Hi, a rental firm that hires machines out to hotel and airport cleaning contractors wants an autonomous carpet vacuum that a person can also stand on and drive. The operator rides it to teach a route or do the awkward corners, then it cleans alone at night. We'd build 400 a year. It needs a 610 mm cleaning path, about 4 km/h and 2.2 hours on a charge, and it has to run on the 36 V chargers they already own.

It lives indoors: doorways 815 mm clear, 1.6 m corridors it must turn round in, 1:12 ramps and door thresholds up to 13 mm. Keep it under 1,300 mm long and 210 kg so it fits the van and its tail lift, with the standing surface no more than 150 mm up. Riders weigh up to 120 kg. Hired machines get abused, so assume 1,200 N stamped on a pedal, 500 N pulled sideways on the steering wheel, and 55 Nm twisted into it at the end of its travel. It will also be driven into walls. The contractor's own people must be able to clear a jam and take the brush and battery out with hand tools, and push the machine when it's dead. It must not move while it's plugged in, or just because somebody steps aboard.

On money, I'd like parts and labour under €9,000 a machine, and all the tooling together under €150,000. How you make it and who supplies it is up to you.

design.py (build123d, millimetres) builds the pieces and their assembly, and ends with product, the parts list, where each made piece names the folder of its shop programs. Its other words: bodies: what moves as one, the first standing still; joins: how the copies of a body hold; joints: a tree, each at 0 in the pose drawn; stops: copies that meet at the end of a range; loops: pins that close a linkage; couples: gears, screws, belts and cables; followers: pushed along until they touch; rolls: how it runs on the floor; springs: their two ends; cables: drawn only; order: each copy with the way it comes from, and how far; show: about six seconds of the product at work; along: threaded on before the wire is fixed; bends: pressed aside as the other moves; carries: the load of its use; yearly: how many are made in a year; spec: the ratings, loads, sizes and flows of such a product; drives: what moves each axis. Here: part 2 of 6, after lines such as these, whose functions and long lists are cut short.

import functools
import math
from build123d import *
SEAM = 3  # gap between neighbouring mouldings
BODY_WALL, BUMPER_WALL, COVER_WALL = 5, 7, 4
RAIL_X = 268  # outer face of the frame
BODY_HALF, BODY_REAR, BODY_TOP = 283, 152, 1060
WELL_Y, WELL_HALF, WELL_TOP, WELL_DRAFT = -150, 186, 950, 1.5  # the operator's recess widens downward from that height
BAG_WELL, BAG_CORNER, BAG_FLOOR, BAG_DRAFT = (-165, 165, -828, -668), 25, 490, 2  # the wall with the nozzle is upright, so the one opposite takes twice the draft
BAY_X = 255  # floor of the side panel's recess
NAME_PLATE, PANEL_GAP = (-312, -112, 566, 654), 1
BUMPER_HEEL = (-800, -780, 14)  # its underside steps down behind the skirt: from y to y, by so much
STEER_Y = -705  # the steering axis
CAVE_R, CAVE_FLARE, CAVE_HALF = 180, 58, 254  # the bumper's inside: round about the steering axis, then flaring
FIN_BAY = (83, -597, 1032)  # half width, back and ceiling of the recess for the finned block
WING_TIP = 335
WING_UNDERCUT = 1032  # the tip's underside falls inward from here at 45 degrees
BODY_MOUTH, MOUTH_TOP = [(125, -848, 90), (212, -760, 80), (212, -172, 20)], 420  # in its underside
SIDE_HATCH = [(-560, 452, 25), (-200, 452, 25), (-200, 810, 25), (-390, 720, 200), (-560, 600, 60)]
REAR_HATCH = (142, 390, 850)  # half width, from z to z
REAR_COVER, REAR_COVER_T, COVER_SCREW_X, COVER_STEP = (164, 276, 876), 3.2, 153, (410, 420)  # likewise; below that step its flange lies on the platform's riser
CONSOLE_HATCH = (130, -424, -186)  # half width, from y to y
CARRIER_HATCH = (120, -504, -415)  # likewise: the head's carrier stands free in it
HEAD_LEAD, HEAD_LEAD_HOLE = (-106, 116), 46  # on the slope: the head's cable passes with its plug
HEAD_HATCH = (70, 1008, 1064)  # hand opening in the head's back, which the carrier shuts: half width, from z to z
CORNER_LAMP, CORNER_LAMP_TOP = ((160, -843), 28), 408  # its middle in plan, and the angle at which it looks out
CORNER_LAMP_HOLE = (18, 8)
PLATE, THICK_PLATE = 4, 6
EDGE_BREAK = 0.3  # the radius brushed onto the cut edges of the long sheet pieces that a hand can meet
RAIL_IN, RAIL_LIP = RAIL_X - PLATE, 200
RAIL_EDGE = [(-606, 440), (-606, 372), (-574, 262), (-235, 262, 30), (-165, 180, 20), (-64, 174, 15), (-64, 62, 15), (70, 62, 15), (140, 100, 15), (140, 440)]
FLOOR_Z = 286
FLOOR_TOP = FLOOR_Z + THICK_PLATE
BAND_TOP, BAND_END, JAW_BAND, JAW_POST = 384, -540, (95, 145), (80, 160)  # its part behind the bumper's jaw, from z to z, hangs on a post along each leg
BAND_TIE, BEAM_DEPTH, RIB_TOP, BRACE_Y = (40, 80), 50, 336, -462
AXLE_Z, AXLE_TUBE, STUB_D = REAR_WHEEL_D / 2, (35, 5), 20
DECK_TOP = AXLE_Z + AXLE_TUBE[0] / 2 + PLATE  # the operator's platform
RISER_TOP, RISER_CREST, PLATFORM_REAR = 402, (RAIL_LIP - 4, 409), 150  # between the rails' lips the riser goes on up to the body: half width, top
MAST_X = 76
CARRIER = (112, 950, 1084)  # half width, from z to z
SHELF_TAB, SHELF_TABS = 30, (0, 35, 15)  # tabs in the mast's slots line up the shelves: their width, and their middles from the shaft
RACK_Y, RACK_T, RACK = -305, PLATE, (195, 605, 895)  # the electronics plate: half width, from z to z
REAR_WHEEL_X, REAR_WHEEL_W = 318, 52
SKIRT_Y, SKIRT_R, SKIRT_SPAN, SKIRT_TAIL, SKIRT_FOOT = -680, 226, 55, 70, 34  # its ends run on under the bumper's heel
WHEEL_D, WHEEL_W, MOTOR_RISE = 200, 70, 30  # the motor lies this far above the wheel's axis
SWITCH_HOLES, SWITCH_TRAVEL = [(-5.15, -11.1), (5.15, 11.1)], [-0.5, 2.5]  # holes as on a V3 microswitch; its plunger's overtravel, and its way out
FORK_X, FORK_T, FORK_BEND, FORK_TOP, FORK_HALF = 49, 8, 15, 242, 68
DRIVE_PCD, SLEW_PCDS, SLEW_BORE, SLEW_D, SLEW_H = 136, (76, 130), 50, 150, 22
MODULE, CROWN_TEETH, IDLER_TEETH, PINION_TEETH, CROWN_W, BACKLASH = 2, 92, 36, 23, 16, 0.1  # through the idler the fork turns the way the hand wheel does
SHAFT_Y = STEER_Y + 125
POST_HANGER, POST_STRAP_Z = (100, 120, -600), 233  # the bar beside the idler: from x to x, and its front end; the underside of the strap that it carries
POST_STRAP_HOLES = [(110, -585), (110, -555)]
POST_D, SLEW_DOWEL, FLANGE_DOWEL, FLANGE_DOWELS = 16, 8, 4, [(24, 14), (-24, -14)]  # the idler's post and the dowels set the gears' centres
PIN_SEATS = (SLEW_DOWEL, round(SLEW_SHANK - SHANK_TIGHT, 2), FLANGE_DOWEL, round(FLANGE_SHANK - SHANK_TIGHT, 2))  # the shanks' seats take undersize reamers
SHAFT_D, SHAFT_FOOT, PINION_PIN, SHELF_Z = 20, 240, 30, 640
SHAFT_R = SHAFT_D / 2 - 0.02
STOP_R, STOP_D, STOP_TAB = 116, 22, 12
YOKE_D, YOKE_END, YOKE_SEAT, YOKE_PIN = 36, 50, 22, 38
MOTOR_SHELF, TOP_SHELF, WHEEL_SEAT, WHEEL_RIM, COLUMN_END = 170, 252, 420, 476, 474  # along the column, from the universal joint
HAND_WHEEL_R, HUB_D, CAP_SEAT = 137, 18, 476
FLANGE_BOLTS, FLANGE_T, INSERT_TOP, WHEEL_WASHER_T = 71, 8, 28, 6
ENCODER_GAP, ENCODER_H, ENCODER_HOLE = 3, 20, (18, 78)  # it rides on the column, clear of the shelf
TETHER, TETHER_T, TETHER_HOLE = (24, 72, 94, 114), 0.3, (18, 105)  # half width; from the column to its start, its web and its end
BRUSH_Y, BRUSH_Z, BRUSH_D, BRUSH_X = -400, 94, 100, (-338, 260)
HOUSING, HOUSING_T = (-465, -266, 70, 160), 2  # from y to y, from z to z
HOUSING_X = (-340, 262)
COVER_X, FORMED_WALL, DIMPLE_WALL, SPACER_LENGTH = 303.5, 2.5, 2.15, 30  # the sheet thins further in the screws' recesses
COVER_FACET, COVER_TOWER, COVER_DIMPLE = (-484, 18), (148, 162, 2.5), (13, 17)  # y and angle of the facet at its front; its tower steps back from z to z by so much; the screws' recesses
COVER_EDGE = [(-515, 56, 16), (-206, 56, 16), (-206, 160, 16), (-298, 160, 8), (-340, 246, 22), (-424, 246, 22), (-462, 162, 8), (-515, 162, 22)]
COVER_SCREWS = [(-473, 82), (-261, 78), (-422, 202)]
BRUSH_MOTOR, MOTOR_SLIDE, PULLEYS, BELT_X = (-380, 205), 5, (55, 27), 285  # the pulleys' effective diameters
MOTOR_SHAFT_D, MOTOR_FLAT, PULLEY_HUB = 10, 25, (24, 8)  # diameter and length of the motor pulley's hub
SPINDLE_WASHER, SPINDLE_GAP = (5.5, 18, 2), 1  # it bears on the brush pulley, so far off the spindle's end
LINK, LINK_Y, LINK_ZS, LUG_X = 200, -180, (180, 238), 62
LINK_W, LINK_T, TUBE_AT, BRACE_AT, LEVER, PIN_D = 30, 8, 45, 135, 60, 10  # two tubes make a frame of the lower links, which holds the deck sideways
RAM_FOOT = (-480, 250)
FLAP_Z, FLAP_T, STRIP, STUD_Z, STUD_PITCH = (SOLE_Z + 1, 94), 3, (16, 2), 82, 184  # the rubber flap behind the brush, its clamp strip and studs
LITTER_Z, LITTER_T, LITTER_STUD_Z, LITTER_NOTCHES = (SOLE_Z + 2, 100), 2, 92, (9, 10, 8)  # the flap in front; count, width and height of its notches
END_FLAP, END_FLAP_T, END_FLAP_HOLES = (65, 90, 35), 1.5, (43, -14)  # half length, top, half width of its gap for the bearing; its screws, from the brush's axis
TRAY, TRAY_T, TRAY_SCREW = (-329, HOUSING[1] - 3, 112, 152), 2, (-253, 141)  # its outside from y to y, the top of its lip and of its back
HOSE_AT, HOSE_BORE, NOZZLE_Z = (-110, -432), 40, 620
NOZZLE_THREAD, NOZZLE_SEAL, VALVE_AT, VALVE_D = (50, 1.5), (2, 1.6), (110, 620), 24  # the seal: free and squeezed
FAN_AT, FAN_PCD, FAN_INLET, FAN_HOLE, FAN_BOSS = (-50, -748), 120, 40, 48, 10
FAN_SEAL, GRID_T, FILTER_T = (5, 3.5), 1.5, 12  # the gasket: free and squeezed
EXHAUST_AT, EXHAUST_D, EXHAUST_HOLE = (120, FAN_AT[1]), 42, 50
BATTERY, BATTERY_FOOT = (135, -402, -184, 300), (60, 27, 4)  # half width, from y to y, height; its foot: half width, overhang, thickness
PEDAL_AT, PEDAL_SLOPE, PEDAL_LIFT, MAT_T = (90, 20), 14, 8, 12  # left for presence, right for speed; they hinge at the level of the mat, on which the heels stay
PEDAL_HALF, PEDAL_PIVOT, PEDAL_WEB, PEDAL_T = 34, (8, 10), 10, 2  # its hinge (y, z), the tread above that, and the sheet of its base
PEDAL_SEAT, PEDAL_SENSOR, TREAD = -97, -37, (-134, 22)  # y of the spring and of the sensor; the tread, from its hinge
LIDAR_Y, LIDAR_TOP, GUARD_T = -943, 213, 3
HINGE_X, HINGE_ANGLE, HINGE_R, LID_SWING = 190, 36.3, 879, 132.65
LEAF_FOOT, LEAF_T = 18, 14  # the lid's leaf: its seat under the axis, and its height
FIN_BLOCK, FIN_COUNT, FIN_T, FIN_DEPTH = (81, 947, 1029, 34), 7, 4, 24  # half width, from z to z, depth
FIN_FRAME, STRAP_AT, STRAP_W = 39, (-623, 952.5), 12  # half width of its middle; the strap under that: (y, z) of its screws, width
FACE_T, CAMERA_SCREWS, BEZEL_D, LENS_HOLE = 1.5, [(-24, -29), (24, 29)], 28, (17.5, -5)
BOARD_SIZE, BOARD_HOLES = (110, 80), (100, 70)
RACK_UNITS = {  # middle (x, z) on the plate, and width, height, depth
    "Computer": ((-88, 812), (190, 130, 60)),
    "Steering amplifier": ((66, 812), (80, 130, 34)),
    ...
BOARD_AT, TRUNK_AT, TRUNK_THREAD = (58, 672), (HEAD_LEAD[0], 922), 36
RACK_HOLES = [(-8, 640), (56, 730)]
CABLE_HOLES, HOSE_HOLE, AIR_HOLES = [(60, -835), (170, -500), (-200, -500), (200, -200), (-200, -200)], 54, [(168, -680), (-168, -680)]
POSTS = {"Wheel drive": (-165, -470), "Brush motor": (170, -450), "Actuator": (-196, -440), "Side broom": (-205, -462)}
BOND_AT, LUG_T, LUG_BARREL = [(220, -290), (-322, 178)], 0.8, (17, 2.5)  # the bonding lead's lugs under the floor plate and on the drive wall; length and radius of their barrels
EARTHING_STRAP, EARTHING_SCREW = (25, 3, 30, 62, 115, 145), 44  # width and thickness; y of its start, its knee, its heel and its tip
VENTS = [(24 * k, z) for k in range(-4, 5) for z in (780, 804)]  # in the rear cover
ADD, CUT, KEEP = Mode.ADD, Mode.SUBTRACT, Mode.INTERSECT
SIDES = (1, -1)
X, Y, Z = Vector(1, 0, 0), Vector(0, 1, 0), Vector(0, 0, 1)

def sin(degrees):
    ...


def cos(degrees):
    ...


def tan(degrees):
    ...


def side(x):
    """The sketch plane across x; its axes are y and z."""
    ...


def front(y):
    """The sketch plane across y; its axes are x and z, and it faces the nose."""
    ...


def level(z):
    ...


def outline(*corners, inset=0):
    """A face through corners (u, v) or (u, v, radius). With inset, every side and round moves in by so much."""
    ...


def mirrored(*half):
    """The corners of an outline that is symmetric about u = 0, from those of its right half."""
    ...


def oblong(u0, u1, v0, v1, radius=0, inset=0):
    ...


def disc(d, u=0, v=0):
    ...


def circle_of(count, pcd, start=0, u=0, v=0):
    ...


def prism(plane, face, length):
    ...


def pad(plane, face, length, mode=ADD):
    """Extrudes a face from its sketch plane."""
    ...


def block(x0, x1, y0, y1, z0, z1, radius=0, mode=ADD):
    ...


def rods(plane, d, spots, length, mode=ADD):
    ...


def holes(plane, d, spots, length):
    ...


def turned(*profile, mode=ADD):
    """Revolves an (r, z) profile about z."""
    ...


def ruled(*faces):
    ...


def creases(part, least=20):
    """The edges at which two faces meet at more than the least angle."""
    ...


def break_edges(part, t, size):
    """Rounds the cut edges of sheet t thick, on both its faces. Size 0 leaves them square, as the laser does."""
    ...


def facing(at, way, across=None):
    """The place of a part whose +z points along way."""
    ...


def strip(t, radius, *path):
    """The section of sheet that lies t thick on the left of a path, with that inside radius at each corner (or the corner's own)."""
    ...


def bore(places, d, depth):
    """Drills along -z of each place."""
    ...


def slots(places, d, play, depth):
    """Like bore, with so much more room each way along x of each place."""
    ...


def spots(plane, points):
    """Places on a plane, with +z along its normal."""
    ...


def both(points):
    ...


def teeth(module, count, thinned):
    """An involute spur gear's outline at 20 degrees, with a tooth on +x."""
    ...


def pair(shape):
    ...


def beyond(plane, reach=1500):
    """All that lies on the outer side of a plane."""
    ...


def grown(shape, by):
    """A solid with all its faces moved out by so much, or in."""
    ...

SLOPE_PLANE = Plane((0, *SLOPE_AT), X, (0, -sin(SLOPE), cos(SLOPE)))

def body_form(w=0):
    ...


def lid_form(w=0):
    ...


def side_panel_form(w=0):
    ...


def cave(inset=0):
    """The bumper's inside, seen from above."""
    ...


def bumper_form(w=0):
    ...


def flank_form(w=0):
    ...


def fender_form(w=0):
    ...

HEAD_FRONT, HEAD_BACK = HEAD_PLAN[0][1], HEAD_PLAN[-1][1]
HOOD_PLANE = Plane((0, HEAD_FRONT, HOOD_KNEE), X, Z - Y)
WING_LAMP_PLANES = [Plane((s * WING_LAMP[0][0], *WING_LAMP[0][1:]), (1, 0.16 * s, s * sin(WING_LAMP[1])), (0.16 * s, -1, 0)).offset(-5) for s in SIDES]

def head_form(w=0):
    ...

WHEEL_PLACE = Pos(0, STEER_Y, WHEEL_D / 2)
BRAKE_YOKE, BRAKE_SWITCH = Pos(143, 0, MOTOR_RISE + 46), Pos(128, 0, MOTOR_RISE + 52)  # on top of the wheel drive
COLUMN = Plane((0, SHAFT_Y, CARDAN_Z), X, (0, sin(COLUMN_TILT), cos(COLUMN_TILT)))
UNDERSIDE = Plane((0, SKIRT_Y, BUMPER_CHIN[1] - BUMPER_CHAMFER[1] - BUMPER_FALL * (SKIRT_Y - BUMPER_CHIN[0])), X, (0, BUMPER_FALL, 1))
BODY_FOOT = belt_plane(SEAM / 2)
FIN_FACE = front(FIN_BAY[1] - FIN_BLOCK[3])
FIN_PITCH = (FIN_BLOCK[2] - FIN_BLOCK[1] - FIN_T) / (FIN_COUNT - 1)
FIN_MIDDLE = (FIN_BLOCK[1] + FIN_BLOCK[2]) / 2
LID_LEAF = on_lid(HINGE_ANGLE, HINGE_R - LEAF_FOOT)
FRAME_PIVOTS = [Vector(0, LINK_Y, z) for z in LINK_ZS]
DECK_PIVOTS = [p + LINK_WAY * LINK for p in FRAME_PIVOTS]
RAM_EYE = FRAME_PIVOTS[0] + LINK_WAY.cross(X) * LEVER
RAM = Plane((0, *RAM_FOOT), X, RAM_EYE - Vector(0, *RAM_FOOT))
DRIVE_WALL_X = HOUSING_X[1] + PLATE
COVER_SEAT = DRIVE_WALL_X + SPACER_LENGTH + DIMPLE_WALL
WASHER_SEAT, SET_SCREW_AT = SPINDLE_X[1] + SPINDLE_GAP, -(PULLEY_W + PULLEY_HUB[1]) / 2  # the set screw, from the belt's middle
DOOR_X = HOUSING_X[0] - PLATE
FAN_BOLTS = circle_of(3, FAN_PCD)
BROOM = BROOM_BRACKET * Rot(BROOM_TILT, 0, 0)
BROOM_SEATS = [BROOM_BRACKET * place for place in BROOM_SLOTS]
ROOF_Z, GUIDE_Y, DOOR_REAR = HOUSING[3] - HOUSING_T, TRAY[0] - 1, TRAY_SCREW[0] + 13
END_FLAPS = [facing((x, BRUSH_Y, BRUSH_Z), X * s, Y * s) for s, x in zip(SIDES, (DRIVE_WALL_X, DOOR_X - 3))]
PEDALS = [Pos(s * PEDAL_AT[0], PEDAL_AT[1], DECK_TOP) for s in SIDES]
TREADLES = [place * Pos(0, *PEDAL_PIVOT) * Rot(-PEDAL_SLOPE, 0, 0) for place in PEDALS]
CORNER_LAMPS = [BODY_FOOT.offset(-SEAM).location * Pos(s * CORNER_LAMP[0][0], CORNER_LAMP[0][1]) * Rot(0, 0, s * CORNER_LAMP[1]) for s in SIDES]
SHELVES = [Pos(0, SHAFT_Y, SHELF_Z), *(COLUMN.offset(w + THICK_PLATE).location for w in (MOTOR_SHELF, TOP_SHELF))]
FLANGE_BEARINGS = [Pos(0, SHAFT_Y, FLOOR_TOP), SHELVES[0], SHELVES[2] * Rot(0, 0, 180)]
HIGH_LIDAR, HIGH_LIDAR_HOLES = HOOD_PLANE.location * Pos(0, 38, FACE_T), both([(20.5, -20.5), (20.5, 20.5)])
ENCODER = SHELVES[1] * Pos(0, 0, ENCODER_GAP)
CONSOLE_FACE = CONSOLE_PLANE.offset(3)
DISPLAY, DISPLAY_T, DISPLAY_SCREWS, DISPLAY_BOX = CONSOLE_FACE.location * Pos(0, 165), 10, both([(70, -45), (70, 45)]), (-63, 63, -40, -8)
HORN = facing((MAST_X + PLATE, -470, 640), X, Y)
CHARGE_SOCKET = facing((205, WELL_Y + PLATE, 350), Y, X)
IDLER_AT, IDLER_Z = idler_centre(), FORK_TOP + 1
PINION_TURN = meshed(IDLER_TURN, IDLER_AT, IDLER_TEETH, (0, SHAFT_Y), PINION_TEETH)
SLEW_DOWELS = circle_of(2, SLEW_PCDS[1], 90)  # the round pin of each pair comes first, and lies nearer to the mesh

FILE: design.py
def across(s, x, y, z):
    """A place on the side s that looks outward."""
    return facing((s * x, y, z), X * s, Y)


def on_rack(x, z):
    return facing((x, RACK_Y + RACK_T, z), Y, -X)


def on_column(v, w):
    at = COLUMN.from_local_coords((0, v, w))
    return at.Y, at.Z


def on_undercut(s, down, y):
    """A place under a wing's tip, so far down from its edge."""
    return facing((s * (WING_TIP - down * cos(45)), y, WING_UNDERCUT - down * cos(45)), X * s - Z, Y)


def under(places, depth):
    return [place * Pos(0, 0, -depth) for place in places]


def turned_over(places):
    return [place * Rot(180, 0, 0) for place in places]


def around(places, points):
    return [place * Pos(*p) for place in places for p in points]


def on_band(s, angle, along):
    """A place on the inside of the nose band: so far round its arc, and on along its straight leg."""
    out, leg = Vector(s * sin(angle), -cos(angle)), Vector(s * cos(angle), sin(angle))
    return facing(Vector(0, STEER_Y, 345) + out * (CAVE_R - PLATE) + leg * along, -out, leg)


LENSES = [facing((0, HEAD_FRONT, 1060), -Y, X), *(facing((s * WING_TIP, -492, 1072), X * s, Y * s) for s in SIDES)]
SIDE_CAMERAS = [on_undercut(s, 33, -486) for s in SIDES]
PIVOTS = [across(s, LUG_X, p.Y, p.Z) for pivots in (FRAME_PIVOTS, DECK_PIVOTS) for p in pivots for s in SIDES]
CLEVISES = [across(1, -11, p.Y, p.Z) for p in (RAM.origin, RAM_EYE)]
CLIPS = [across(s, BAY_X + PANEL_GAP, y, z) for s in SIDES for y, z in ((-600, 560), (-236, 842), (-20, 760), (24, 470))]
WHEEL_BEARINGS = [across(s, REAR_WHEEL_X + x, 0, AXLE_Z) for s in SIDES for x in (-19, 7)]
BRUSH_BEARINGS = [across(1, x, BRUSH_Y, BRUSH_Z) for x in (DRIVE_WALL_X - 26, DRIVE_WALL_X - 2)]
IDLER_BEARINGS = [across(1, DOOR_X + x, BRUSH_Y, BRUSH_Z) for x in (12, 20)]
PEDAL_PINS = [place * across(1, -PEDAL_HALF - 4, *PEDAL_PIVOT) for place in PEDALS]
SPRING_GUIDE = (0, PEDAL_SEAT - PEDAL_PIVOT[0], PEDAL_WEB + 3)
WASHER_T, SMALL_WASHER_T, FLAP_WASHER_T, POST_WASHER_T, STANDOFF_H = 1.6, 0.8, 1, 4, 10
FLAPS = [facing((sum(HOUSING_X) / 2, y, z), -Y, X) for y, z in ((GUIDE_Y - HOUSING_T, STUD_Z), (HOUSING[0], LITTER_STUD_Z))]
FLAP_STRIPS = under(FLAPS[:1], -FLAP_T) + under(FLAPS[1:], -LITTER_T)
FLAP_HOLES = [(STUD_PITCH * (k - 1.5), 0) for k in range(4)]
FLAP_STUDS, BRACKET_STUDS = under(around(FLAPS, FLAP_HOLES), HOUSING_T), under(BROOM_SEATS, HOUSING_T)
CABLE_POSTS = spots(level(FLOOR_TOP), POSTS.values())
FORK_POST = Pos(0, STEER_Y - 48, FORK_TOP - FORK_T) * Rot(180, 0, 0)
VENT_HOLES = [facing((x, WELL_Y + 14 + REAR_COVER_T, z), Y) for x, z in VENTS]
CABLE_BUSHES = spots(level(FLOOR_TOP), CABLE_HOLES) + spots(front(RACK_Y), RACK_HOLES)
PEDAL_BUSHES = [facing((x, WELL_Y + PLATE, z), Y) for x, z in both([(PEDAL_AT[0] + 30, 150)])]
EARTH_LUGS = [facing((*BOND_AT[0], FLOOR_Z), -Z, -X), facing((HOUSING_X[1], *BOND_AT[1]), -X, Z)]
STRAP_SEAT = facing((0, EARTHING_SCREW, DECK_TOP - PLATE), -Z, X)

# Screws: standard, diameter, length, and the places of their heads. Those in the frame, the steering and the deck take thread locker, unless they have a lock nut or are opened for service
SCREWS = {
    "Slew screw": ("ISO4762", 8, 20, spots(level(FLOOR_TOP), circle_of(6, SLEW_PCDS[1], 0, 0, STEER_Y))),
    "Fork screw": ("ISO4762", 8, 45, turned_over(spots(level(FORK_TOP - FORK_T), circle_of(4, SLEW_PCDS[0], 45, 0, STEER_Y)))),
    "Post screw": ("ISO4762", 8, 20, [Pos(*IDLER_AT, FLOOR_TOP + POST_WASHER_T)]),
    "Post strap screw": ("ISO4017", 8, 20, turned_over(spots(level(POST_STRAP_Z), POST_STRAP_HOLES))),
    "Drive screw": ("ISO4762", 8, 20, spots(side(FORK_X + FORK_T), circle_of(4, DRIVE_PCD, 45, STEER_Y, WHEEL_D / 2 + MOTOR_RISE))),
    "Switch screw": ("ISO7380", 3, 16, around([WHEEL_PLACE * BRAKE_SWITCH * Pos(0, 0, 10)], SWITCH_HOLES)),
    "Bearing screw": ("ISO4017", 8, 25, around(FLANGE_BEARINGS, both([(FLANGE_BOLTS / 2, 0, FLANGE_T)]))),
    "Bearing set screw": ("ISO4026", 5, 5, [place * facing((0, -SHAFT_R - 5, 24), -Y) for place in FLANGE_BEARINGS]),
    "Gearmotor screw": ("ISO4017", 8, 20, around(SHELVES[1:2], both([(36, -36), (36, 96)]))),
    "Tether screw": ("ISO7380", 4, 6, around([ENCODER], both([(*ENCODER_HOLE, ENCODER_H + TETHER_T)])) + around(SHELVES[1:2], both([(*TETHER_HOLE, TETHER_T)]))),
    "Axle screw": ("ISO7380", 8, 25, [across(s, REAR_WHEEL_X + 30, 0, AXLE_Z) for s in SIDES]),
    "Pedal screw": ("ISO7380", 4, 10, around(PEDALS, both([(20, PEDAL_SENSOR, PEDAL_T + 4)]))),
    "Spring guide screw": ("ISO7380", 6, 12, around(TREADLES, [SPRING_GUIDE])),
    "Encoder set screw": ("ISO4026", 4, 6, [ENCODER * across(s, SHAFT_R + 6, 0, 24) for s in SIDES]),
    "Cap screw": ("ISO4762", 4, 10, spots(COLUMN.offset(CAP_SEAT + 2), circle_of(3, 58, 90))),
    "Bumper screw": ("ISO7380", 6, 20, [on_band(s, *where) for s in SIDES for where in ((18, 0), (CAVE_FLARE, 25), (CAVE_FLARE, 130))]),
    "Skirt screw": ("ISO7380", 6, 20, turned_over(spots(UNDERSIDE.offset(-3), [((SKIRT_R + 16) * sin(a), -(SKIRT_R + 16) * cos(a)) for a in (-45, 0, 45)]))),
    "Flank screw": ("ISO7380", 6, 16, turned_over([across(s, RAIL_IN, y, 352) for s in SIDES for y in (-520, -300, -70)])),
    "Fender screw": ("ISO7380", 6, 16, turned_over([across(s, RAIL_IN, y, z) for s in SIDES for y, z in ((92, 370), (0, 268), (80, 268))])),
    "Body screw": ("ISO7380", 6, 20, turned_over(spots(BODY_FOOT.offset(-PLATE - WASHER_T), both([(230, -560), (230, -380), (230, -225)])))),
    "Head screw": ("ISO7380", 6, 20, [facing((x, HEAD_BACK + THICK_PLATE, z), Y) for x, z in both([(94, 1020), (94, 1072)])]),
    "Cover screw": ("ISO7380", 6, 20, [facing((x, WELL_Y + REAR_COVER_T + WASHER_T, z), Y) for x, z in both([(COVER_SCREW_X, 470), (COVER_SCREW_X, 820)])]),
    "Riser screw": ("ISO7380", 6, 10, [facing((x, WELL_Y + PLATE + REAR_COVER_T + WASHER_T, z), Y) for x, z in both([(COVER_SCREW_X, 315)])]),
    "Console screw": ("ISO7380", 4, 16, spots(CONSOLE_FACE, both([(142, 24), (142, 165)])) + spots(level(BODY_TOP + 3), both([(142, -400)]))),
    "Display screw": ("ISO7380", 4, 20, around(under([DISPLAY], -DISPLAY_T), DISPLAY_SCREWS)),
    "Hinge screw": ("ISO7380", 4, 16, spots(SLOPE_PLANE.offset(3), both([(HINGE_X - 9, 24), (HINGE_X + 9, 24)]))),
    "Leaf screw": ("ISO7380", 4, 25, spots(LID_LEAF.offset(LEAF_T), both([(HINGE_X - 10, -22), (HINGE_X + 10, -22)]))),
    "Face screw": ("ISO7380", 3, 10, spots(HOOD_PLANE.offset(FACE_T), both([(45, 14), (45, 100)]))),
    "Guard screw": ("ISO7380", 3, 20, spots(HOOD_PLANE.offset(FACE_T + 2 * GUARD_T), both([(15, 96)]))),
    "High lidar screw": ("ISO7380", 3, 16, around([HIGH_LIDAR * Pos(0, 0, 5)], HIGH_LIDAR_HOLES)),
    "Tip screw": ("ISO7380", 3, 10, under([on_undercut(s, down, y) for s in SIDES for down, y in ((16, -448), (66, -514))], -FACE_T)),
    "Lens screw": ("ISO7380", 3, 5, around(LENSES, both([(*LENS_HOLE, FACE_T)]))),
    "Side camera screw": ("ISO7380", 3, 5, around(SIDE_CAMERAS, [(0, -17, FACE_T), (0, 17, FACE_T)])),
    "Wing lamp screw": ("ISO7380", 3, 12, around([p.location for p in WING_LAMP_PLANES], both([(58, 0, 3)]))),
    "Corner lamp screw": ("ISO7380", 3, 16, around(CORNER_LAMPS, both([(*CORNER_LAMP_HOLE, 3)]))),
    "Block screw": ("ISO4762", 4, 20, spots(FIN_FACE.offset(-FIN_DEPTH), both([(62, FIN_MIDDLE + FIN_PITCH / 2)]))),
    "Strap screw": ("ISO7380", 3, 8, [across(s, FIN_FRAME + FACE_T, *STRAP_AT) for s in SIDES]),
    "Front camera screw": ("ISO4762", 3, 25, spots(FIN_FACE.offset(-4), [(x, FIN_MIDDLE + z) for x, z in CAMERA_SCREWS])),
    "Low lidar screw": ("ISO7380", 3, 8, spots(level(LIDAR_TOP + 3), both([(20, LIDAR_Y)]))),
    "Bracket screw": ("ISO7380", 5, 10, turned_over(spots(level(FLOOR_Z - 3), both([(18, -855)])))),
    "Fan screw": ("ISO4762", 5, 16, around([Pos(*FAN_AT, BAG_FLOOR + GRID_T)], FAN_BOLTS)),
    "Battery screw": ("ISO4017", 6, 10, spots(level(FLOOR_TOP + BATTERY_FOOT[2]), both([(44, BATTERY[2] + 17)]))),
    "Rack screw": ("ISO4762", 4, 8, [on_rack(*at) * Pos(x, y, 3) for at, (w, h, _) in RACK_UNITS.values() for x, y in ((-w / 2 + 10, -h / 2 - 6), (w / 2 - 10, h / 2 + 6))]),
    "Board screw": ("ISO7380", 3, 8, around([on_rack(*BOARD_AT)], both([(BOARD_HOLES[0] / 2, s * BOARD_HOLES[1] / 2, STANDOFF_H - RACK_T + 1.6) for s in SIDES]))),
    "Horn screw": ("ISO7380", 4, 8, around([HORN], both([(27, 0, 3)]))),
    "Earth screw": ("ISO7380", 5, 6, under(EARTH_LUGS, -LUG_T) + under([STRAP_SEAT], -EARTHING_STRAP[1])),  # in bare threads, which are masked from the coat
    "Boss screw": ("ISO7380", 4, 10, spots(side(DRIVE_WALL_X + 6), circle_of(3, 56, 90, BRUSH_Y, BRUSH_Z))),
    "Motor screw": ("ISO7380", 5, 12, spots(side(DRIVE_WALL_X), circle_of(2, 56, 0, *BRUSH_MOTOR))),
    "Pulley set screw": ("ISO4026", 4, 8, [facing((BELT_X + SET_SCREW_AT, BRUSH_MOTOR[0], BRUSH_MOTOR[1] + PULLEY_HUB[0] / 2), Z)]),
    "Spindle screw, thread lock": ("ISO7380", 5, 12, [across(1, WASHER_SEAT + SPINDLE_WASHER[2], BRUSH_Y, BRUSH_Z)]),
    "Belt cover screw": ("ISO7380", 4, 10, spots(side(COVER_SEAT + SMALL_WASHER_T), COVER_SCREWS)),
    "Door screw": ("ISO7380", 6, 12, [across(-1, 3 - DOOR_X, BRUSH_Y + y, ROOF_Z - 10) for y in (-52, 52)]),
    "Idler screw": ("ISO7380", 6, 12, [across(-1, 3 - DOOR_X, BRUSH_Y, BRUSH_Z)]),
    "Tray screw": ("DIN464", 5, 8, [across(-1, TRAY_T - DOOR_X, *TRAY_SCREW)]),
    "End flap screw": ("ISO7380", 4, 6, around(END_FLAPS, both([(*END_FLAP_HOLES, END_FLAP_T + FLAP_WASHER_T)]))),
    "Broom motor screw": ("ISO7380", 4, 10, turned_over(around([BROOM], circle_of(2, 32)))),
    "Broom screw": ("ISO4762", 5, 12, turned_over(under([BROOM], 28))),
}


def heads(name):
    return SCREWS[name][3]


# The screws in the mouldings go into open, ribbed blind rivet nuts, set in jig-drilled holes. Each bulges behind the wall, and its flush head takes the screw's
# pressure off the plastic. The moulding that it sits in, and how far under each screw's head it begins:
INSERTS = {"Bumper": ("bumper", PLATE), "Skirt": ("bumper", 3), "Corner lamp": ("bumper", 3), "Flank": ("flank", PLATE), "Fender": ("fender", PLATE), "Leaf": ("lid", LEAF_T),
           "Body": ("body", WASHER_T + PLATE), "Cover": ("body", REAR_COVER_T + WASHER_T), "Hinge": ("body", 3), "Console": ("body", 3), "Head": ("head", THICK_PLATE), "Block": ("head", FIN_BLOCK[3] - FIN_DEPTH),
           "Face": ("head", FACE_T), "Guard": ("head", FACE_T + 2 * GUARD_T), "High lidar": ("head", FACE_T + 5), "Tip": ("head", FACE_T), "Wing lamp": ("head", 3)}
INSERTED = {host: [name for name in INSERTS if INSERTS[name][0] == host] for host in ("body", "lid", "bumper", "head")}
RIVET_NUTS, RIVET_HEAD, RIVET_BULB = {3: (5, 8), 4: (6, 10), 5: (7, 11), 6: (9, 14)}, 1, 1.5  # hole and bulb across; depth of the head, thickness of the bulb
PANEL_INSERTS = turned_over(CLIPS)

# Nuts, where a sheet is too thin to tap or a hole must leave room for setting: standard, and the grip under the screw's head.
NUTS = {"Bearing": ("ISO10511", FLANGE_T + THICK_PLATE), "Display": ("ISO10511", DISPLAY_T + 3), "Spring guide": ("ISO10511", 3),
        "Door": ("CLINCH", 3 + PLATE), "Tray": ("CLINCH", TRAY_T + PLATE)}
CLINCH = {5: (6.4, 8.7, 2), 6: (8.7, 11, 4)}  # hole, across, high


def inserts(name):
    return under(heads(f"{name} screw"), INSERTS[name][1])


def rivet_holes(places, d):
    return places, RIVET_NUTS[d][0], RIVET_HEAD


def insert_holes(moulding):
    return [rivet_holes(inserts(name), SCREWS[f"{name} screw"][1]) for name in INSERTED[moulding]]


def nut_seats(name):
    return turned_over(under(heads(f"{name} screw"), NUTS[name][1]))


def left(places):
    return [place for place in places if place.position.X > 0]


BODY_WASHERS, COVER_WASHERS = under(heads("Body screw"), WASHER_T), under(heads("Cover screw") + heads("Riser screw"), WASHER_T)
BELT_COVER_WASHERS = under(heads("Belt cover screw"), SMALL_WASHER_T)
END_FLAP_WASHERS = under(heads("End flap screw"), FLAP_WASHER_T)
FAN_SLEEVES = under(heads("Fan screw"), GRID_T)

# What is drilled in each moulding: places on its outside, diameter, and the depth of a countersink.
DRILLED = {
    "body": [*insert_holes("body"), (FAN_SLEEVES, FAN_BOSS + 0.5), (under(CLIPS, PANEL_GAP), 8),
             (spots(SLOPE_PLANE, [HEAD_LEAD]), HEAD_LEAD_HOLE), ([Pos(*FAN_AT, BAG_FLOOR)], FAN_HOLE),
             (spots(front(BAG_WELL[3]), [(HOSE_AT[0], NOZZLE_Z)]), NOZZLE_THREAD[0] + 1), (spots(front(BAG_WELL[3]), [VALVE_AT]), VALVE_D)],
    "lid": insert_holes("lid"),
    "side_panel": [rivet_holes(left(PANEL_INSERTS), 5)],
    "flank": [rivet_holes(left(inserts("Flank")), 6)],
    "fender": [rivet_holes(left(inserts("Fender")), 6)],
    "bumper": insert_holes("bumper"),
    "head": [*insert_holes("head"), (turned_over(spots(SLOPE_PLANE.offset(SEAM), [HEAD_LEAD])), HEAD_LEAD_HOLE), (LENSES, 44), (SIDE_CAMERAS + under([HIGH_LIDAR], FACE_T), 46),
             (spots(front(FIN_BAY[1]), [(0, FIN_MIDDLE)]), 16), ([p.location for p in WING_LAMP_PLANES], 12)],
}
WALLS = {name: COVER_WALL for name in DRILLED} | {"body": BODY_WALL, "bumper": BUMPER_WALL}

FORMS = {"body": body_form, "lid": lid_form, "side_panel": side_panel_form, "flank": flank_form, "fender": fender_form, "bumper": bumper_form, "head": head_form}
DRILL_PAST = 2

# What is routed out of the body: the plane that the cutter comes in through, the outline on it, and the depth.
ROUTED = {
    "mouth": (level(380), outline(*mirrored(*BODY_MOUTH)), MOUTH_TOP - 380),
    **{f"{hand} notch": (level(380), Pos(s * CORNER_LAMP[0][0], CORNER_LAMP[0][1]) * Rot(0, 0, s * CORNER_LAMP[1]) * oblong(-70, 70, -22, 24, 6), CORNER_LAMP_TOP - 380) for s, hand in zip(SIDES, ("left", "right"))},
    "left hatch": (side(BAY_X + 2), outline(*SIDE_HATCH), -BODY_WALL - 4),
    "right hatch": (side(-BAY_X - 2), outline(*SIDE_HATCH), BODY_WALL + 4),
    "console": (level(BODY_TOP + 2), oblong(-CONSOLE_HATCH[0], *CONSOLE_HATCH, 12), -85),
    "carrier hatch": (level(BODY_TOP + 2), oblong(-CARRIER_HATCH[0], *CARRIER_HATCH, 6), -92),
    "rear hatch": (front(WELL_Y + 2), oblong(-REAR_HATCH[0], *REAR_HATCH, 15), 28),
}
OPENINGS = {"body": ROUTED.values(), "head": [(front(HEAD_BACK + 2), oblong(-HEAD_HATCH[0], *HEAD_HATCH, 12), COVER_WALL + 4)]}

# ---------------------------------------------------------------- the mouldings


def drilled_hole(depth, d, sunk=0):
    r = d / 2
    mouth = [(r, -sunk), (r + sunk + 1, 1)] if sunk else [(r, 1)]
    return Solid.revolve(Plane.XZ * outline((0, -depth), (r, -depth), *mouth, (0, 1)), 360, Axis.Z)


@functools.cache
def moulding(name):
    """A form, hollowed to its wall, with its holes and openings."""
    with BuildPart() as part:
        add(FORMS[name]())
        add(FORMS[name](WALLS[name]), mode=CUT)
        tools = [place * drilled_hole(WALLS[name] + DRILL_PAST, *size) for places, *size in DRILLED[name] for place in places]
        add(tools + [prism(*cut) for cut in OPENINGS.get(name, ())], mode=CUT)
    return part.part


def make_body():
    return moulding("body")


def make_lid():
    return moulding("lid")


def make_bumper():
    return moulding("bumper")


def make_sensor_head():
    return moulding("head")


def make_left_side_panel():
    return moulding("side_panel")


def make_right_side_panel():
    return mirror(make_left_side_panel(), Plane.YZ)


def make_left_flank():
    return moulding("flank")


def make_right_flank():
    return mirror(make_left_flank(), Plane.YZ)


def make_left_fender():
    return moulding("fender")


def make_right_fender():
    return mirror(make_left_fender(), Plane.YZ)


def belt_cover_form(w=0):
    draft, r = 6, 6
    (y, angle), (low, high, back) = COVER_FACET, COVER_TOWER
    with BuildPart() as core:
        add(ruled(*(side(x) * outline(*COVER_EDGE, inset=r / cos(draft) + (x - DRIVE_WALL_X) * tan(draft)) for x in (DRIVE_WALL_X - r, COVER_X))))
        pad(front(0), outline((0, 0), (COVER_X, 0), (COVER_X, low, 20), (COVER_X - back, high, 20), (COVER_X - back, 300), (0, 300), inset=r), 600, KEEP)
        add(beyond(Plane((COVER_X, y, 0), Z, (cos(angle), -sin(angle), 0)).offset(-r)), mode=CUT)
    with BuildPart() as form:
        add(grown(core.part, r - w))
        add(beyond(side(DRIVE_WALL_X).reverse()), mode=CUT)
        floor, mouth = side(COVER_SEAT - DIMPLE_WALL * w / FORMED_WALL), side(COVER_X + 1)
        add([ruled(floor * disc(COVER_DIMPLE[0] + 1.5 * w, *at), mouth * disc(COVER_DIMPLE[1] + 2.1 * w, *at)) for at in COVER_SCREWS], mode=CUT)
    return form.part


def make_belt_cover():
    """Comes off sideways, under the flank, when the deck is lowered."""
    with BuildPart() as part:
        add(belt_cover_form())
        fillet(creases(part.part).filter_by(lambda e: e.center().X > COVER_SEAT + 1), FORMED_WALL - 0.5)
        add([belt_cover_form(FORMED_WALL), beyond(side(DRIVE_WALL_X + END_FLAP_T).reverse())], mode=CUT)
        bore(BELT_COVER_WASHERS, 4.5, 5)
    return part.part


def rear_cover_form(w=0, margin=0):
    """The battery door: a crowned pan with a flange, over the body's hatch and the riser's notch."""
    (half, low, high), face = REAR_COVER, WELL_Y + REAR_COVER_T
    with BuildPart() as form:
        flange = outline((face - 25, low - 50), (face + PLATE, low - 50), (face + PLATE, COVER_STEP[0]), (face, COVER_STEP[1]), (face, high + 50), (face - 25, high + 50), inset=w)
        pad(side(-half - 50), flange, 2 * half + 100)
        pad(front(face + 10), oblong(-half, half, low, high, 0, -margin), 50, KEEP)
        pan = lambda inset: oblong(-half + 26, half - 26, low + 26, high - 26, 40, inset + w * 0.41)
        add(ruled(front(face - w) * pan(0), front(face + 14 - w) * pan(14)))
        fillet(form.faces().sort_by(Axis.Y)[-1].edges(), 12 - w)
    return form.part


def make_rear_cover():
    with BuildPart() as part:
        add(rear_cover_form())
        add(rear_cover_form(REAR_COVER_T), mode=CUT)
        add(beyond(front(WELL_Y)), mode=CUT)
        bore(COVER_WASHERS, 6.6, 4)
        bore(VENT_HOLES, 10, 4)
    return part.part


# ---------------------------------------------------------------- the welded frame


@functools.cache
def make_left_rail(edge=EDGE_BREAK):
    with BuildPart() as part:
        pad(Plane(BODY_FOOT.from_local_coords((0, 200)), X, -BODY_FOOT.y_dir), strip(PLATE, PLATE, (RAIL_X, -380), (RAIL_X, 0), (RAIL_LIP, 0)), 900)
        pad(side(RAIL_LIP - 1), outline(*RAIL_EDGE), 80, KEEP)
        break_edges(part.part, PLATE, edge)
        holes(side(RAIL_IN - 1), 25.4, [(0, AXLE_Z)], 8)
        slots(left(heads("Flank screw") + heads("Fender screw")), 6.6, 2, 6)  # the mouldings grow with the heat
        slots([place * Rot(0, 0, 90) for place in left(heads("Body screw"))], 7, 3, 8)
    return part.part


def make_right_rail(edge=EDGE_BREAK):
    return mirror(make_left_rail(edge), Plane.YZ)


def make_floor_plate():
    reach = [(p.position.X, p.position.Y + 3) for p in heads("Body screw")]  # a driver reaches the body's screws through these
    with BuildPart() as part:
        pad(level(FLOOR_Z), cave(PLATE), THICK_PLATE)
        block(-RAIL_IN, RAIL_IN, BAND_END, WELL_Y, FLOOR_Z, FLOOR_TOP)
        top = level(FLOOR_TOP + 1)
        for d, points in ((44, [(0, STEER_Y)]), (24, [(0, SHAFT_Y)]), (HOSE_HOLE, [HOSE_AT]), (EXHAUST_HOLE, [EXHAUST_AT]), (22, CABLE_HOLES + reach), (60, AIR_HOLES), (POST_D, [IDLER_AT])):
            holes(top, d, points, -8)
        pins = around([Pos(0, STEER_Y, FLOOR_TOP)], SLEW_DOWELS) + around(FLANGE_BEARINGS[:1], FLANGE_DOWELS)
        for place, d in zip(pins, PIN_SEATS):
            bore([place], d, 8)
        bore(heads("Slew screw") + heads("Bearing screw")[:2], 9, 16)
        bore(heads("Battery screw"), 6, 12)
        bore(heads("Bracket screw") + CABLE_POSTS + EARTH_LUGS[:1], 5, 10)
    return part.part


def make_cross_beam():
    """Under the floor plate, from rail to rail: it carries the mast and, with the nose band, the ribs beside the slewing ring."""
    with BuildPart() as part:
        pad(front(BAND_END + THICK_PLATE), outline(*mirrored((RAIL_IN, FLOOR_Z), (RAIL_IN, RAIL_EDGE[2][1]), (200, FLOOR_Z - BEAM_DEPTH, 60))), THICK_PLATE)
    return part.part


def make_battery_keeper():
    """The battery's foot slides under it, so that two screws at the rear free the battery."""
    half, _, foot = BATTERY_FOOT
    with BuildPart() as part:
        edge = mirrored((half + 1, FLOOR_TOP + foot + 0.6), (half + 1, FLOOR_TOP), (half + 14, FLOOR_TOP), (half + 14, FLOOR_TOP + 24, 8))
        pad(front(BATTERY[1] - 2), outline(*edge), PLATE)
    return part.part


def make_nose_band(edge=EDGE_BREAK):
    """Backs the bumper's brow and its jaw, and carries the nose back to the rails."""
    corner, tip = CAVE_R * tan(CAVE_FLARE / 2), STEER_Y - CAVE_R
    half = [(corner, tip), (CAVE_HALF, tip + (CAVE_HALF - corner) * tan(CAVE_FLARE), 60 - PLATE), (CAVE_HALF, BAND_END)]
    out, (low, high) = Vector(sin(CAVE_FLARE), -cos(CAVE_FLARE)), JAW_BAND
    leg = Plane(Vector(0, STEER_Y) + out * (CAVE_R + 1), Z.cross(out), out)
    with BuildPart() as part:
        pad(level(low), strip(PLATE, CAVE_R - PLATE, *((-x, *rest) for x, *rest in half[::-1]), *half), BAND_TOP - low)
        block(-leg.origin.X - 10, leg.origin.X + 10, tip - 1, leg.origin.Y + 5, high, FLOOR_Z, mode=CUT)
        add(pair(prism(leg, oblong(-20, JAW_POST[0], high, FLOOR_Z, 12), -10)), mode=CUT)
        add(pair(prism(leg, oblong(JAW_POST[1], 400, low - 20, FLOOR_Z, 10), -80)), mode=CUT)
        break_edges(part.part, PLATE, edge)
        slots(heads("Bumper screw"), 6.6, 2, 6)
    return part.part


@functools.cache
def make_band_tie():
    """Flat bar, between the nose band and a rail."""
    with BuildPart() as part:
        block((CAVE_HALF - RAIL_IN) / 2, (RAIL_IN - CAVE_HALF) / 2, -BAND_TIE[0] / 2, BAND_TIE[0] / 2, 0, BAND_TIE[1])
    return part.part


def make_platform(edge=EDGE_BREAK):
    low, face = DECK_TOP - PLATE, WELL_Y
    with BuildPart() as part:
        pad(side(-RAIL_IN), strip(PLATE, PLATE, (face, RISER_TOP), (face, low), (PLATFORM_REAR - PLATE, low), (PLATFORM_REAR - PLATE, low - 30)), 2 * RAIL_IN)
        block(-RISER_CREST[0], RISER_CREST[0], face, face + PLATE, RISER_TOP, RISER_CREST[1])
        pad(front(face + 5), oblong(-REAR_HATCH[0], REAR_HATCH[0], FLOOR_TOP - 1, 450, 5), 6, CUT)
        break_edges(part.part, PLATE, edge)
        bore(PEDAL_BUSHES, 12, 6)
        bore([CHARGE_SOCKET], 22.4, 6)
        bore(heads("Pedal screw"), 4, 12)
        bore(heads("Riser screw"), 6, 10)
        bore([STRAP_SEAT], 5, PLATE)
    return part.part


def make_axle_tube():
    with BuildPart() as part:
        rods(level(-RAIL_IN), AXLE_TUBE[0], [(0, 0)], 2 * RAIL_IN)
        holes(level(-RAIL_IN), AXLE_TUBE[0] - 2 * AXLE_TUBE[1], [(0, 0)], 2 * RAIL_IN)
    return part.part


STUB_SEAT = REAR_WHEEL_X - 19 - RAIL_X
STUB = [(11.4, -44), (12.4, -43), (12.4, 0), (15, 0), (15, STUB_SEAT - 4), (13, STUB_SEAT - 2), (13, STUB_SEAT), (STUB_D / 2, STUB_SEAT), (STUB_D / 2, STUB_SEAT + 37), (STUB_D / 2 - 0.7, STUB_SEAT + 37.7)]


@functools.cache
def make_stub_axle():
    """Carries two 6004 bearings."""
    with BuildPart() as part:
        turned((0, STUB[0][1]), *STUB, (0, STUB[-1][1]))
        holes(level(STUB[-1][1]), 8, [(0, 0)], -18)
        holes(level(STUB[-1][1]), 6.8, [(0, 0)], -23)
    return part.part


@functools.cache
def make_mast_plate():
    """Its foot runs forward past the slewing ring to the nose band, as a rib."""
    nose, seat = STEER_Y - math.sqrt((CAVE_R - PLATE) ** 2 - (MAST_X + PLATE) ** 2), HEAD_BACK + THICK_PLATE
    edge = [(nose, FLOOR_TOP), (-450, FLOOR_TOP), (-450, RACK[1], 40), (RACK_Y, RACK[1]), (RACK_Y, RACK[2], 5), (*on_column(60, TOP_SHELF + 22), 10), (*on_column(-34, TOP_SHELF + 12), 5),
            (seat, CARRIER[1] + 30), (seat, CARRIER[1]), (-540, CARRIER[1], 10), (-585, 905, 20), (-620, 800, 40), (-620, RIB_TOP, 25), (nose, RIB_TOP)]
    with BuildPart() as part:
        pad(side(0), outline(*edge), PLATE)
        pad(side(0), oblong(-590, -482, 345, 595, 25), PLATE, CUT)
        pad(side(0), outline((-588, 672, 20), (-340, 672, 20), (-340, 800, 20), (-410, 800, 20), (-556, 880, 14), (-588, 790, 20)), PLATE, CUT)
        for place, middle in zip(SHELVES, SHELF_TABS):
            add(place * prism(side(0), oblong(middle - SHELF_TAB / 2, middle + SHELF_TAB / 2, -THICK_PLATE, 0, inset=-0.1), PLATE), mode=CUT)
        holes(side(0), 4, [(p.position.Y, p.position.Z) for p in heads("Horn screw")], PLATE)
    return part.part


def make_mast_brace():
    """The web between the mast's legs, which takes a sideways pull on the hand wheel."""
    with BuildPart() as part:
        pad(front(BRACE_Y), oblong(-MAST_X, MAST_X, FLOOR_TOP, SHELF_Z - THICK_PLATE), PLATE)
    return part.part


def shelf(k, y0, y1):
    block(-MAST_X, MAST_X, y0, y1, -THICK_PLATE, 0)
    block(-MAST_X - PLATE, MAST_X + PLATE, SHELF_TABS[k] - SHELF_TAB / 2, SHELF_TABS[k] + SHELF_TAB / 2, -THICK_PLATE, 0)


@functools.cache
def make_bearing_shelf():
    with BuildPart() as part:
        shelf(0, -30, 30)
        holes(level(0), 24, [(0, 0)], -THICK_PLATE)
        holes(level(0), 9, both([(FLANGE_BOLTS / 2, 0)]), -THICK_PLATE)
    return part.part


def make_top_shelf():
    with BuildPart() as part:
        shelf(2, -32, 36)
        holes(level(0), 44, [(0, 0)], -THICK_PLATE)
        holes(level(0), 9, both([(FLANGE_BOLTS / 2, 0)]), -THICK_PLATE)
    return part.part


def make_motor_shelf():
    with BuildPart() as part:
        shelf(1, -50, TETHER[3] + 2)
        holes(level(0), 32, [(0, 0)], -THICK_PLATE)
        bore([SHELVES[1].inverse() * place for place in heads("Gearmotor screw")], 9, 8)
        holes(level(0), 4, both([TETHER_HOLE]), -THICK_PLATE)
    return part.part


def make_head_carrier():
    """Rises from the mast through the body's top; the head is screwed to it from behind, before the console goes on."""
    with BuildPart() as part:
        pad(front(HEAD_BACK + THICK_PLATE), oblong(-CARRIER[0], *CARRIER, 10), THICK_PLATE)
        bore(heads("Head screw"), 6.6, 8)
    return part.part


def make_rack_plate():
    with BuildPart() as part:
        pad(front(RACK_Y + RACK_T), oblong(-RACK[0], *RACK, 10), RACK_T)
        x, z = TRUNK_AT
        pad(front(RACK_Y + RACK_T), oblong(x - 30, x + 30, RACK[2] - 20, z + 30, 10), RACK_T)
        holes(front(RACK_Y + RACK_T), TRUNK_THREAD + 0.5, [TRUNK_AT], RACK_T)
        holes(front(RACK_Y + RACK_T), 22, RACK_HOLES, RACK_T)
        bore(heads("Rack screw"), 4, 8)
        bore(heads("Board screw"), 4.2, 14)
    return part.part


@functools.cache
def make_link_hanger():
    with BuildPart() as part:
        pad(side(0), outline((WELL_Y, FLOOR_Z), (LINK_Y - 40, FLOOR_Z), (LINK_Y - 16, LINK_ZS[1], 20), (LINK_Y - 16, LINK_ZS[0] - 16, 14), (WELL_Y, LINK_ZS[0] - 16)), THICK_PLATE)
        holes(side(0), PIN_D + 0.2, [(LINK_Y, z) for z in LINK_ZS], THICK_PLATE)
    return part.part


def make_actuator_lug():
    y, z = RAM_FOOT
    with BuildPart() as part:
        pad(side(-THICK_PLATE / 2), outline((y + 12, FLOOR_Z), (y - 40, FLOOR_Z), (y - 12, z - 13, 12), (y + 12, z - 13, 11)), THICK_PLATE)
        holes(side(-THICK_PLATE / 2), PIN_D + 0.2, [RAM_FOOT], THICK_PLATE)
    return part.part


STOP_LENGTH = FLOOR_Z - FORK_TOP + FORK_T + 2


@functools.cache
def make_steering_stop():
    with BuildPart() as part:
        rods(level(0), STOP_D, [(0, 0)], -STOP_LENGTH)
    return part.part


def make_post_hanger():
    """Flat bar under the floor plate, against the cross beam: it carries the strap round the idler post's foot."""
    x0, x1, nose = POST_HANGER
    with BuildPart() as part:
        block(x0, x1, nose, BAND_END, POST_STRAP_Z + THICK_PLATE, FLOOR_Z)
        bore(heads("Post strap screw"), 8, 26)
    return part.part


def make_lidar_bracket():
    wall = STEER_Y - CAVE_R + 3
    with BuildPart() as part:
        pad(side(-30), strip(3, 3, (LIDAR_Y - 25, LIDAR_TOP), (wall + 6, LIDAR_TOP), (wall + 6, FLOOR_Z - 3), (-842, FLOOR_Z - 3)), 60)
        bore(heads("Low lidar screw"), 3.4, 4)
        bore(heads("Bracket screw"), 5.5, 4)
    return part.part


def skirt_sector(inner, outer, span=SKIRT_SPAN):
    a, b = ([Vector(r * sin(t), -r * cos(t)) for t in (-span, 0, span)] for r in (inner, outer))
    return Face(Wire([Edge.make_three_point_arc(*a), Edge.make_line(a[2], b[2]), Edge.make_three_point_arc(*b[::-1]), Edge.make_line(b[0], a[0])]))


def make_skirt(edge=EDGE_BREAK):
    """The toe guard ahead of the drive wheel."""
    with BuildPart() as part:
        pad(UNDERSIDE.offset(-3), skirt_sector(SKIRT_R - 2, SKIRT_R), -60)
        pad(UNDERSIDE.offset(-BUMPER_HEEL[2] - 1), skirt_sector(SKIRT_R - 2, SKIRT_R, SKIRT_TAIL), -40)
        add(beyond(level(SKIRT_FOOT)), mode=KEEP)
        break_edges(part.part, 2, edge)
    return part.part


def make_skirt_flange(edge=EDGE_BREAK):
    with BuildPart() as part:
        pad(UNDERSIDE, skirt_sector(SKIRT_R - 8, SKIRT_R + 28), -3)
        fillet(part.edges().filter_by(Axis(UNDERSIDE.origin, UNDERSIDE.z_dir)), 2)  # its four corners
        break_edges(part.part, 3, edge)
        bore(heads("Skirt screw"), 6.6, 4)
    return part.part


def make_platform_mat():
    with BuildPart() as part:
        block(-250, 250, -136, 142, DECK_TOP, DECK_TOP + MAT_T, 12)
        for s in SIDES:
            block(s * PEDAL_AT[0] - 46, s * PEDAL_AT[0] + 46, -160, PEDAL_AT[1] + 38, DECK_TOP, DECK_TOP + MAT_T, 8, CUT)
    return part.part


SPACER = (STUB_D / 2 + 0.15, 12.5, 14)  # inner and outer radius, length


@functools.cache
def make_wheel_spacer():
    with BuildPart() as part:
        turned((SPACER[0], 0), (SPACER[1], 0), SPACER[1:], (SPACER[0], SPACER[2]))
    return part.part


AXLE_CAP, AXLE_CAP_BORE = [(13, 0), (13, 1), (20.5, 1), (20.5, 4), (19.5, 5), (11, 5), (11, 10), (10, 11)], 9


@functools.cache
def make_axle_cap():
    """Clamps the bearings' inner rings, and keeps threads out of the wheel."""
    with BuildPart() as part:
        turned((AXLE_CAP_BORE / 2, 0), *AXLE_CAP, (AXLE_CAP_BORE / 2, AXLE_CAP[-1][1]))
    return part.part


PEDAL_SPRING = {"wire": 2, "outer": 20, "active_coils": 8, "free_length": 58, "fitted_length": 43}  # 3.5 N/mm: from 52 to 101 N under the ball of the foot, over 14 mm


@functools.cache
def make_pedal_base():
    (y, z), nose, ear = PEDAL_PIVOT, PEDAL_SEAT - 16, 8
    with BuildPart() as part:
        pad(front(30), strip(PEDAL_T, PEDAL_T, (-PEDAL_HALF, 40), (-PEDAL_HALF, 0), (PEDAL_HALF, 0), (PEDAL_HALF, 40)), 150)
        pad(side(-40), outline((nose, -1), (y + ear, -1), (y + ear, z + ear, ear), (y - 10, z + ear, 10), (y - 30, z + 2, 10), (nose, z + 2, 4)), 80, KEEP)
        holes(side(-40), PIN_D + 0.2, [PEDAL_PIVOT], 80)
        holes(level(0), PEDAL_SPRING["outer"] + 0.6, [(0, PEDAL_SEAT)], PEDAL_T)
        holes(level(0), 4.5, both([(20, PEDAL_SENSOR)]), PEDAL_T)
    return part.part


@functools.cache
def make_treadle():
    """The sole rises from the mat at 12 degrees to meet its front, and at 7 when it is down. Its cheeks end its travel: their toes meet the platform when it is pressed, their heels when it is let go."""
    half, (nose, tail) = PEDAL_HALF + 3.5, TREAD
    ground = lambda y, slope: (y, y * tan(slope) - PEDAL_PIVOT[1] / cos(slope))
    toe, heel = (lambda y: ground(y, PEDAL_SLOPE - PEDAL_LIFT)), (lambda y: ground(y, PEDAL_SLOPE))
    with BuildPart() as part:
        pad(front(40), strip(3, 3, (half, -30), (half, PEDAL_WEB + 3), (-half, PEDAL_WEB + 3), (-half, -30)), 180)
        pad(side(-40), outline((nose, 30), (*toe(nose), 3), toe(nose + 20), (nose + 30, -15), (0, -9), heel(10), (*heel(tail), 2), (tail, 30)), 80, KEEP)
        holes(side(-40), PIN_D + 0.2, [(0, 0)], 80)
        bore([Pos(*SPRING_GUIDE)], 6.6, 3)
    return part.part


@functools.cache
def make_pedal_spring():
    r, wire, length = PEDAL_SPRING["outer"] / 2, PEDAL_SPRING["wire"], PEDAL_SPRING["fitted_length"]
    with BuildPart() as part:
        turned((r - wire, 0), (r, 0), (r, length), (r - wire, length))
    return part.part


# ---------------------------------------------------------------- steering


def make_fork():
    low = FORK_TOP - FORK_T
    with BuildPart() as part:
        pad(front(STEER_Y + 130), strip(FORK_T, FORK_BEND, (-56, low), (FORK_X, low), (FORK_X, 62)), 260)
        plan = [(-56, -50, 10), (-STOP_TAB, -FORK_HALF, 10), (-STOP_TAB, -STOP_R - 10, 4), (STOP_TAB, -STOP_R - 10, 4), (STOP_TAB, -FORK_HALF, 8), (70, -FORK_HALF), (70, FORK_HALF), (-20, FORK_HALF, 10), (-56, 50, 10)]
        pad(level(0), Pos(0, STEER_Y) * outline(*plan), FORK_TOP, KEEP)
        holes(side(FORK_X), 110, [(STEER_Y, WHEEL_D / 2 + MOTOR_RISE)], FORK_T)
        holes(level(low), 25, [(0, STEER_Y)], FORK_T)
        bore(heads("Drive screw") + heads("Fork screw"), 9, FORK_T + 1)
        bore([FORK_POST], 5, FORK_T)
    return part.part


CROWN_HUB = FLOOR_Z - SLEW_H - 2 - FORK_TOP
CROWN = [(MODULE * (CROWN_TEETH + 2) / 2, 0), (MODULE * (CROWN_TEETH + 2) / 2, CROWN_W), (50, CROWN_W), (50, CROWN_HUB), (SLEW_BORE / 2 - 0.03, CROWN_HUB), (SLEW_BORE / 2 - 0.03, CROWN_HUB + 3.4), (SLEW_BORE / 2 - 0.63, CROWN_HUB + 4)]
CROWN_BORE = 25


def make_crown_gear():
    with BuildPart() as part:
        turned((CROWN_BORE / 2, 0), *CROWN, (CROWN_BORE / 2, CROWN[-1][1]))
        pad(level(0), teeth(MODULE, CROWN_TEETH, BACKLASH), 30, KEEP)
        holes(level(0), 9, circle_of(4, SLEW_PCDS[0], 45), CROWN_HUB)
    return part.part


PINION = [(MODULE * (PINION_TEETH + 2) / 2, 0), (MODULE * (PINION_TEETH + 2) / 2, CROWN_W + 4), (YOKE_D / 2, CROWN_W + 4), (YOKE_D / 2, 39), (YOKE_D / 2 - 1, 40)]
PINION_HOLE = Rot(0, 0, -PINION_TURN) * facing((YOKE_D / 2, 0, PINION_PIN), X)


def make_pinion():
    with BuildPart() as part:
        turned((SHAFT_D / 2, 0), *PINION, (SHAFT_D / 2, PINION[-1][1]))
        pad(level(0), teeth(MODULE, PINION_TEETH, BACKLASH), 40, KEEP)
        bore([PINION_HOLE], 6, YOKE_D)
    return part.part


IDLER_GEAR = (10, MODULE * (IDLER_TEETH + 2) / 2)  # radii of its bore and its tips


def make_idler_gear():
    with BuildPart() as part:
        pad(level(0), teeth(MODULE, IDLER_TEETH, BACKLASH), CROWN_W)
        holes(level(0), 2 * IDLER_GEAR[0], [(0, 0)], CROWN_W)
    return part.part


POST_R, POST_SHOULDER = POST_D / 2 - 0.015, IDLER_Z + CROWN_W + 0.3 - FLOOR_Z
POST_GROOVE = (6, IDLER_Z - 2.4 - FLOOR_Z, IDLER_Z - 1.05 - FLOOR_Z)  # for a DIN 6799 clip 12: its radius, from z to z
POST_FOOT = [(POST_R - 0.6, POST_GROOVE[1] - 8.2), (POST_R, POST_GROOVE[1] - 7.6), (POST_R, POST_SHOULDER), (POST_D, POST_SHOULDER)]
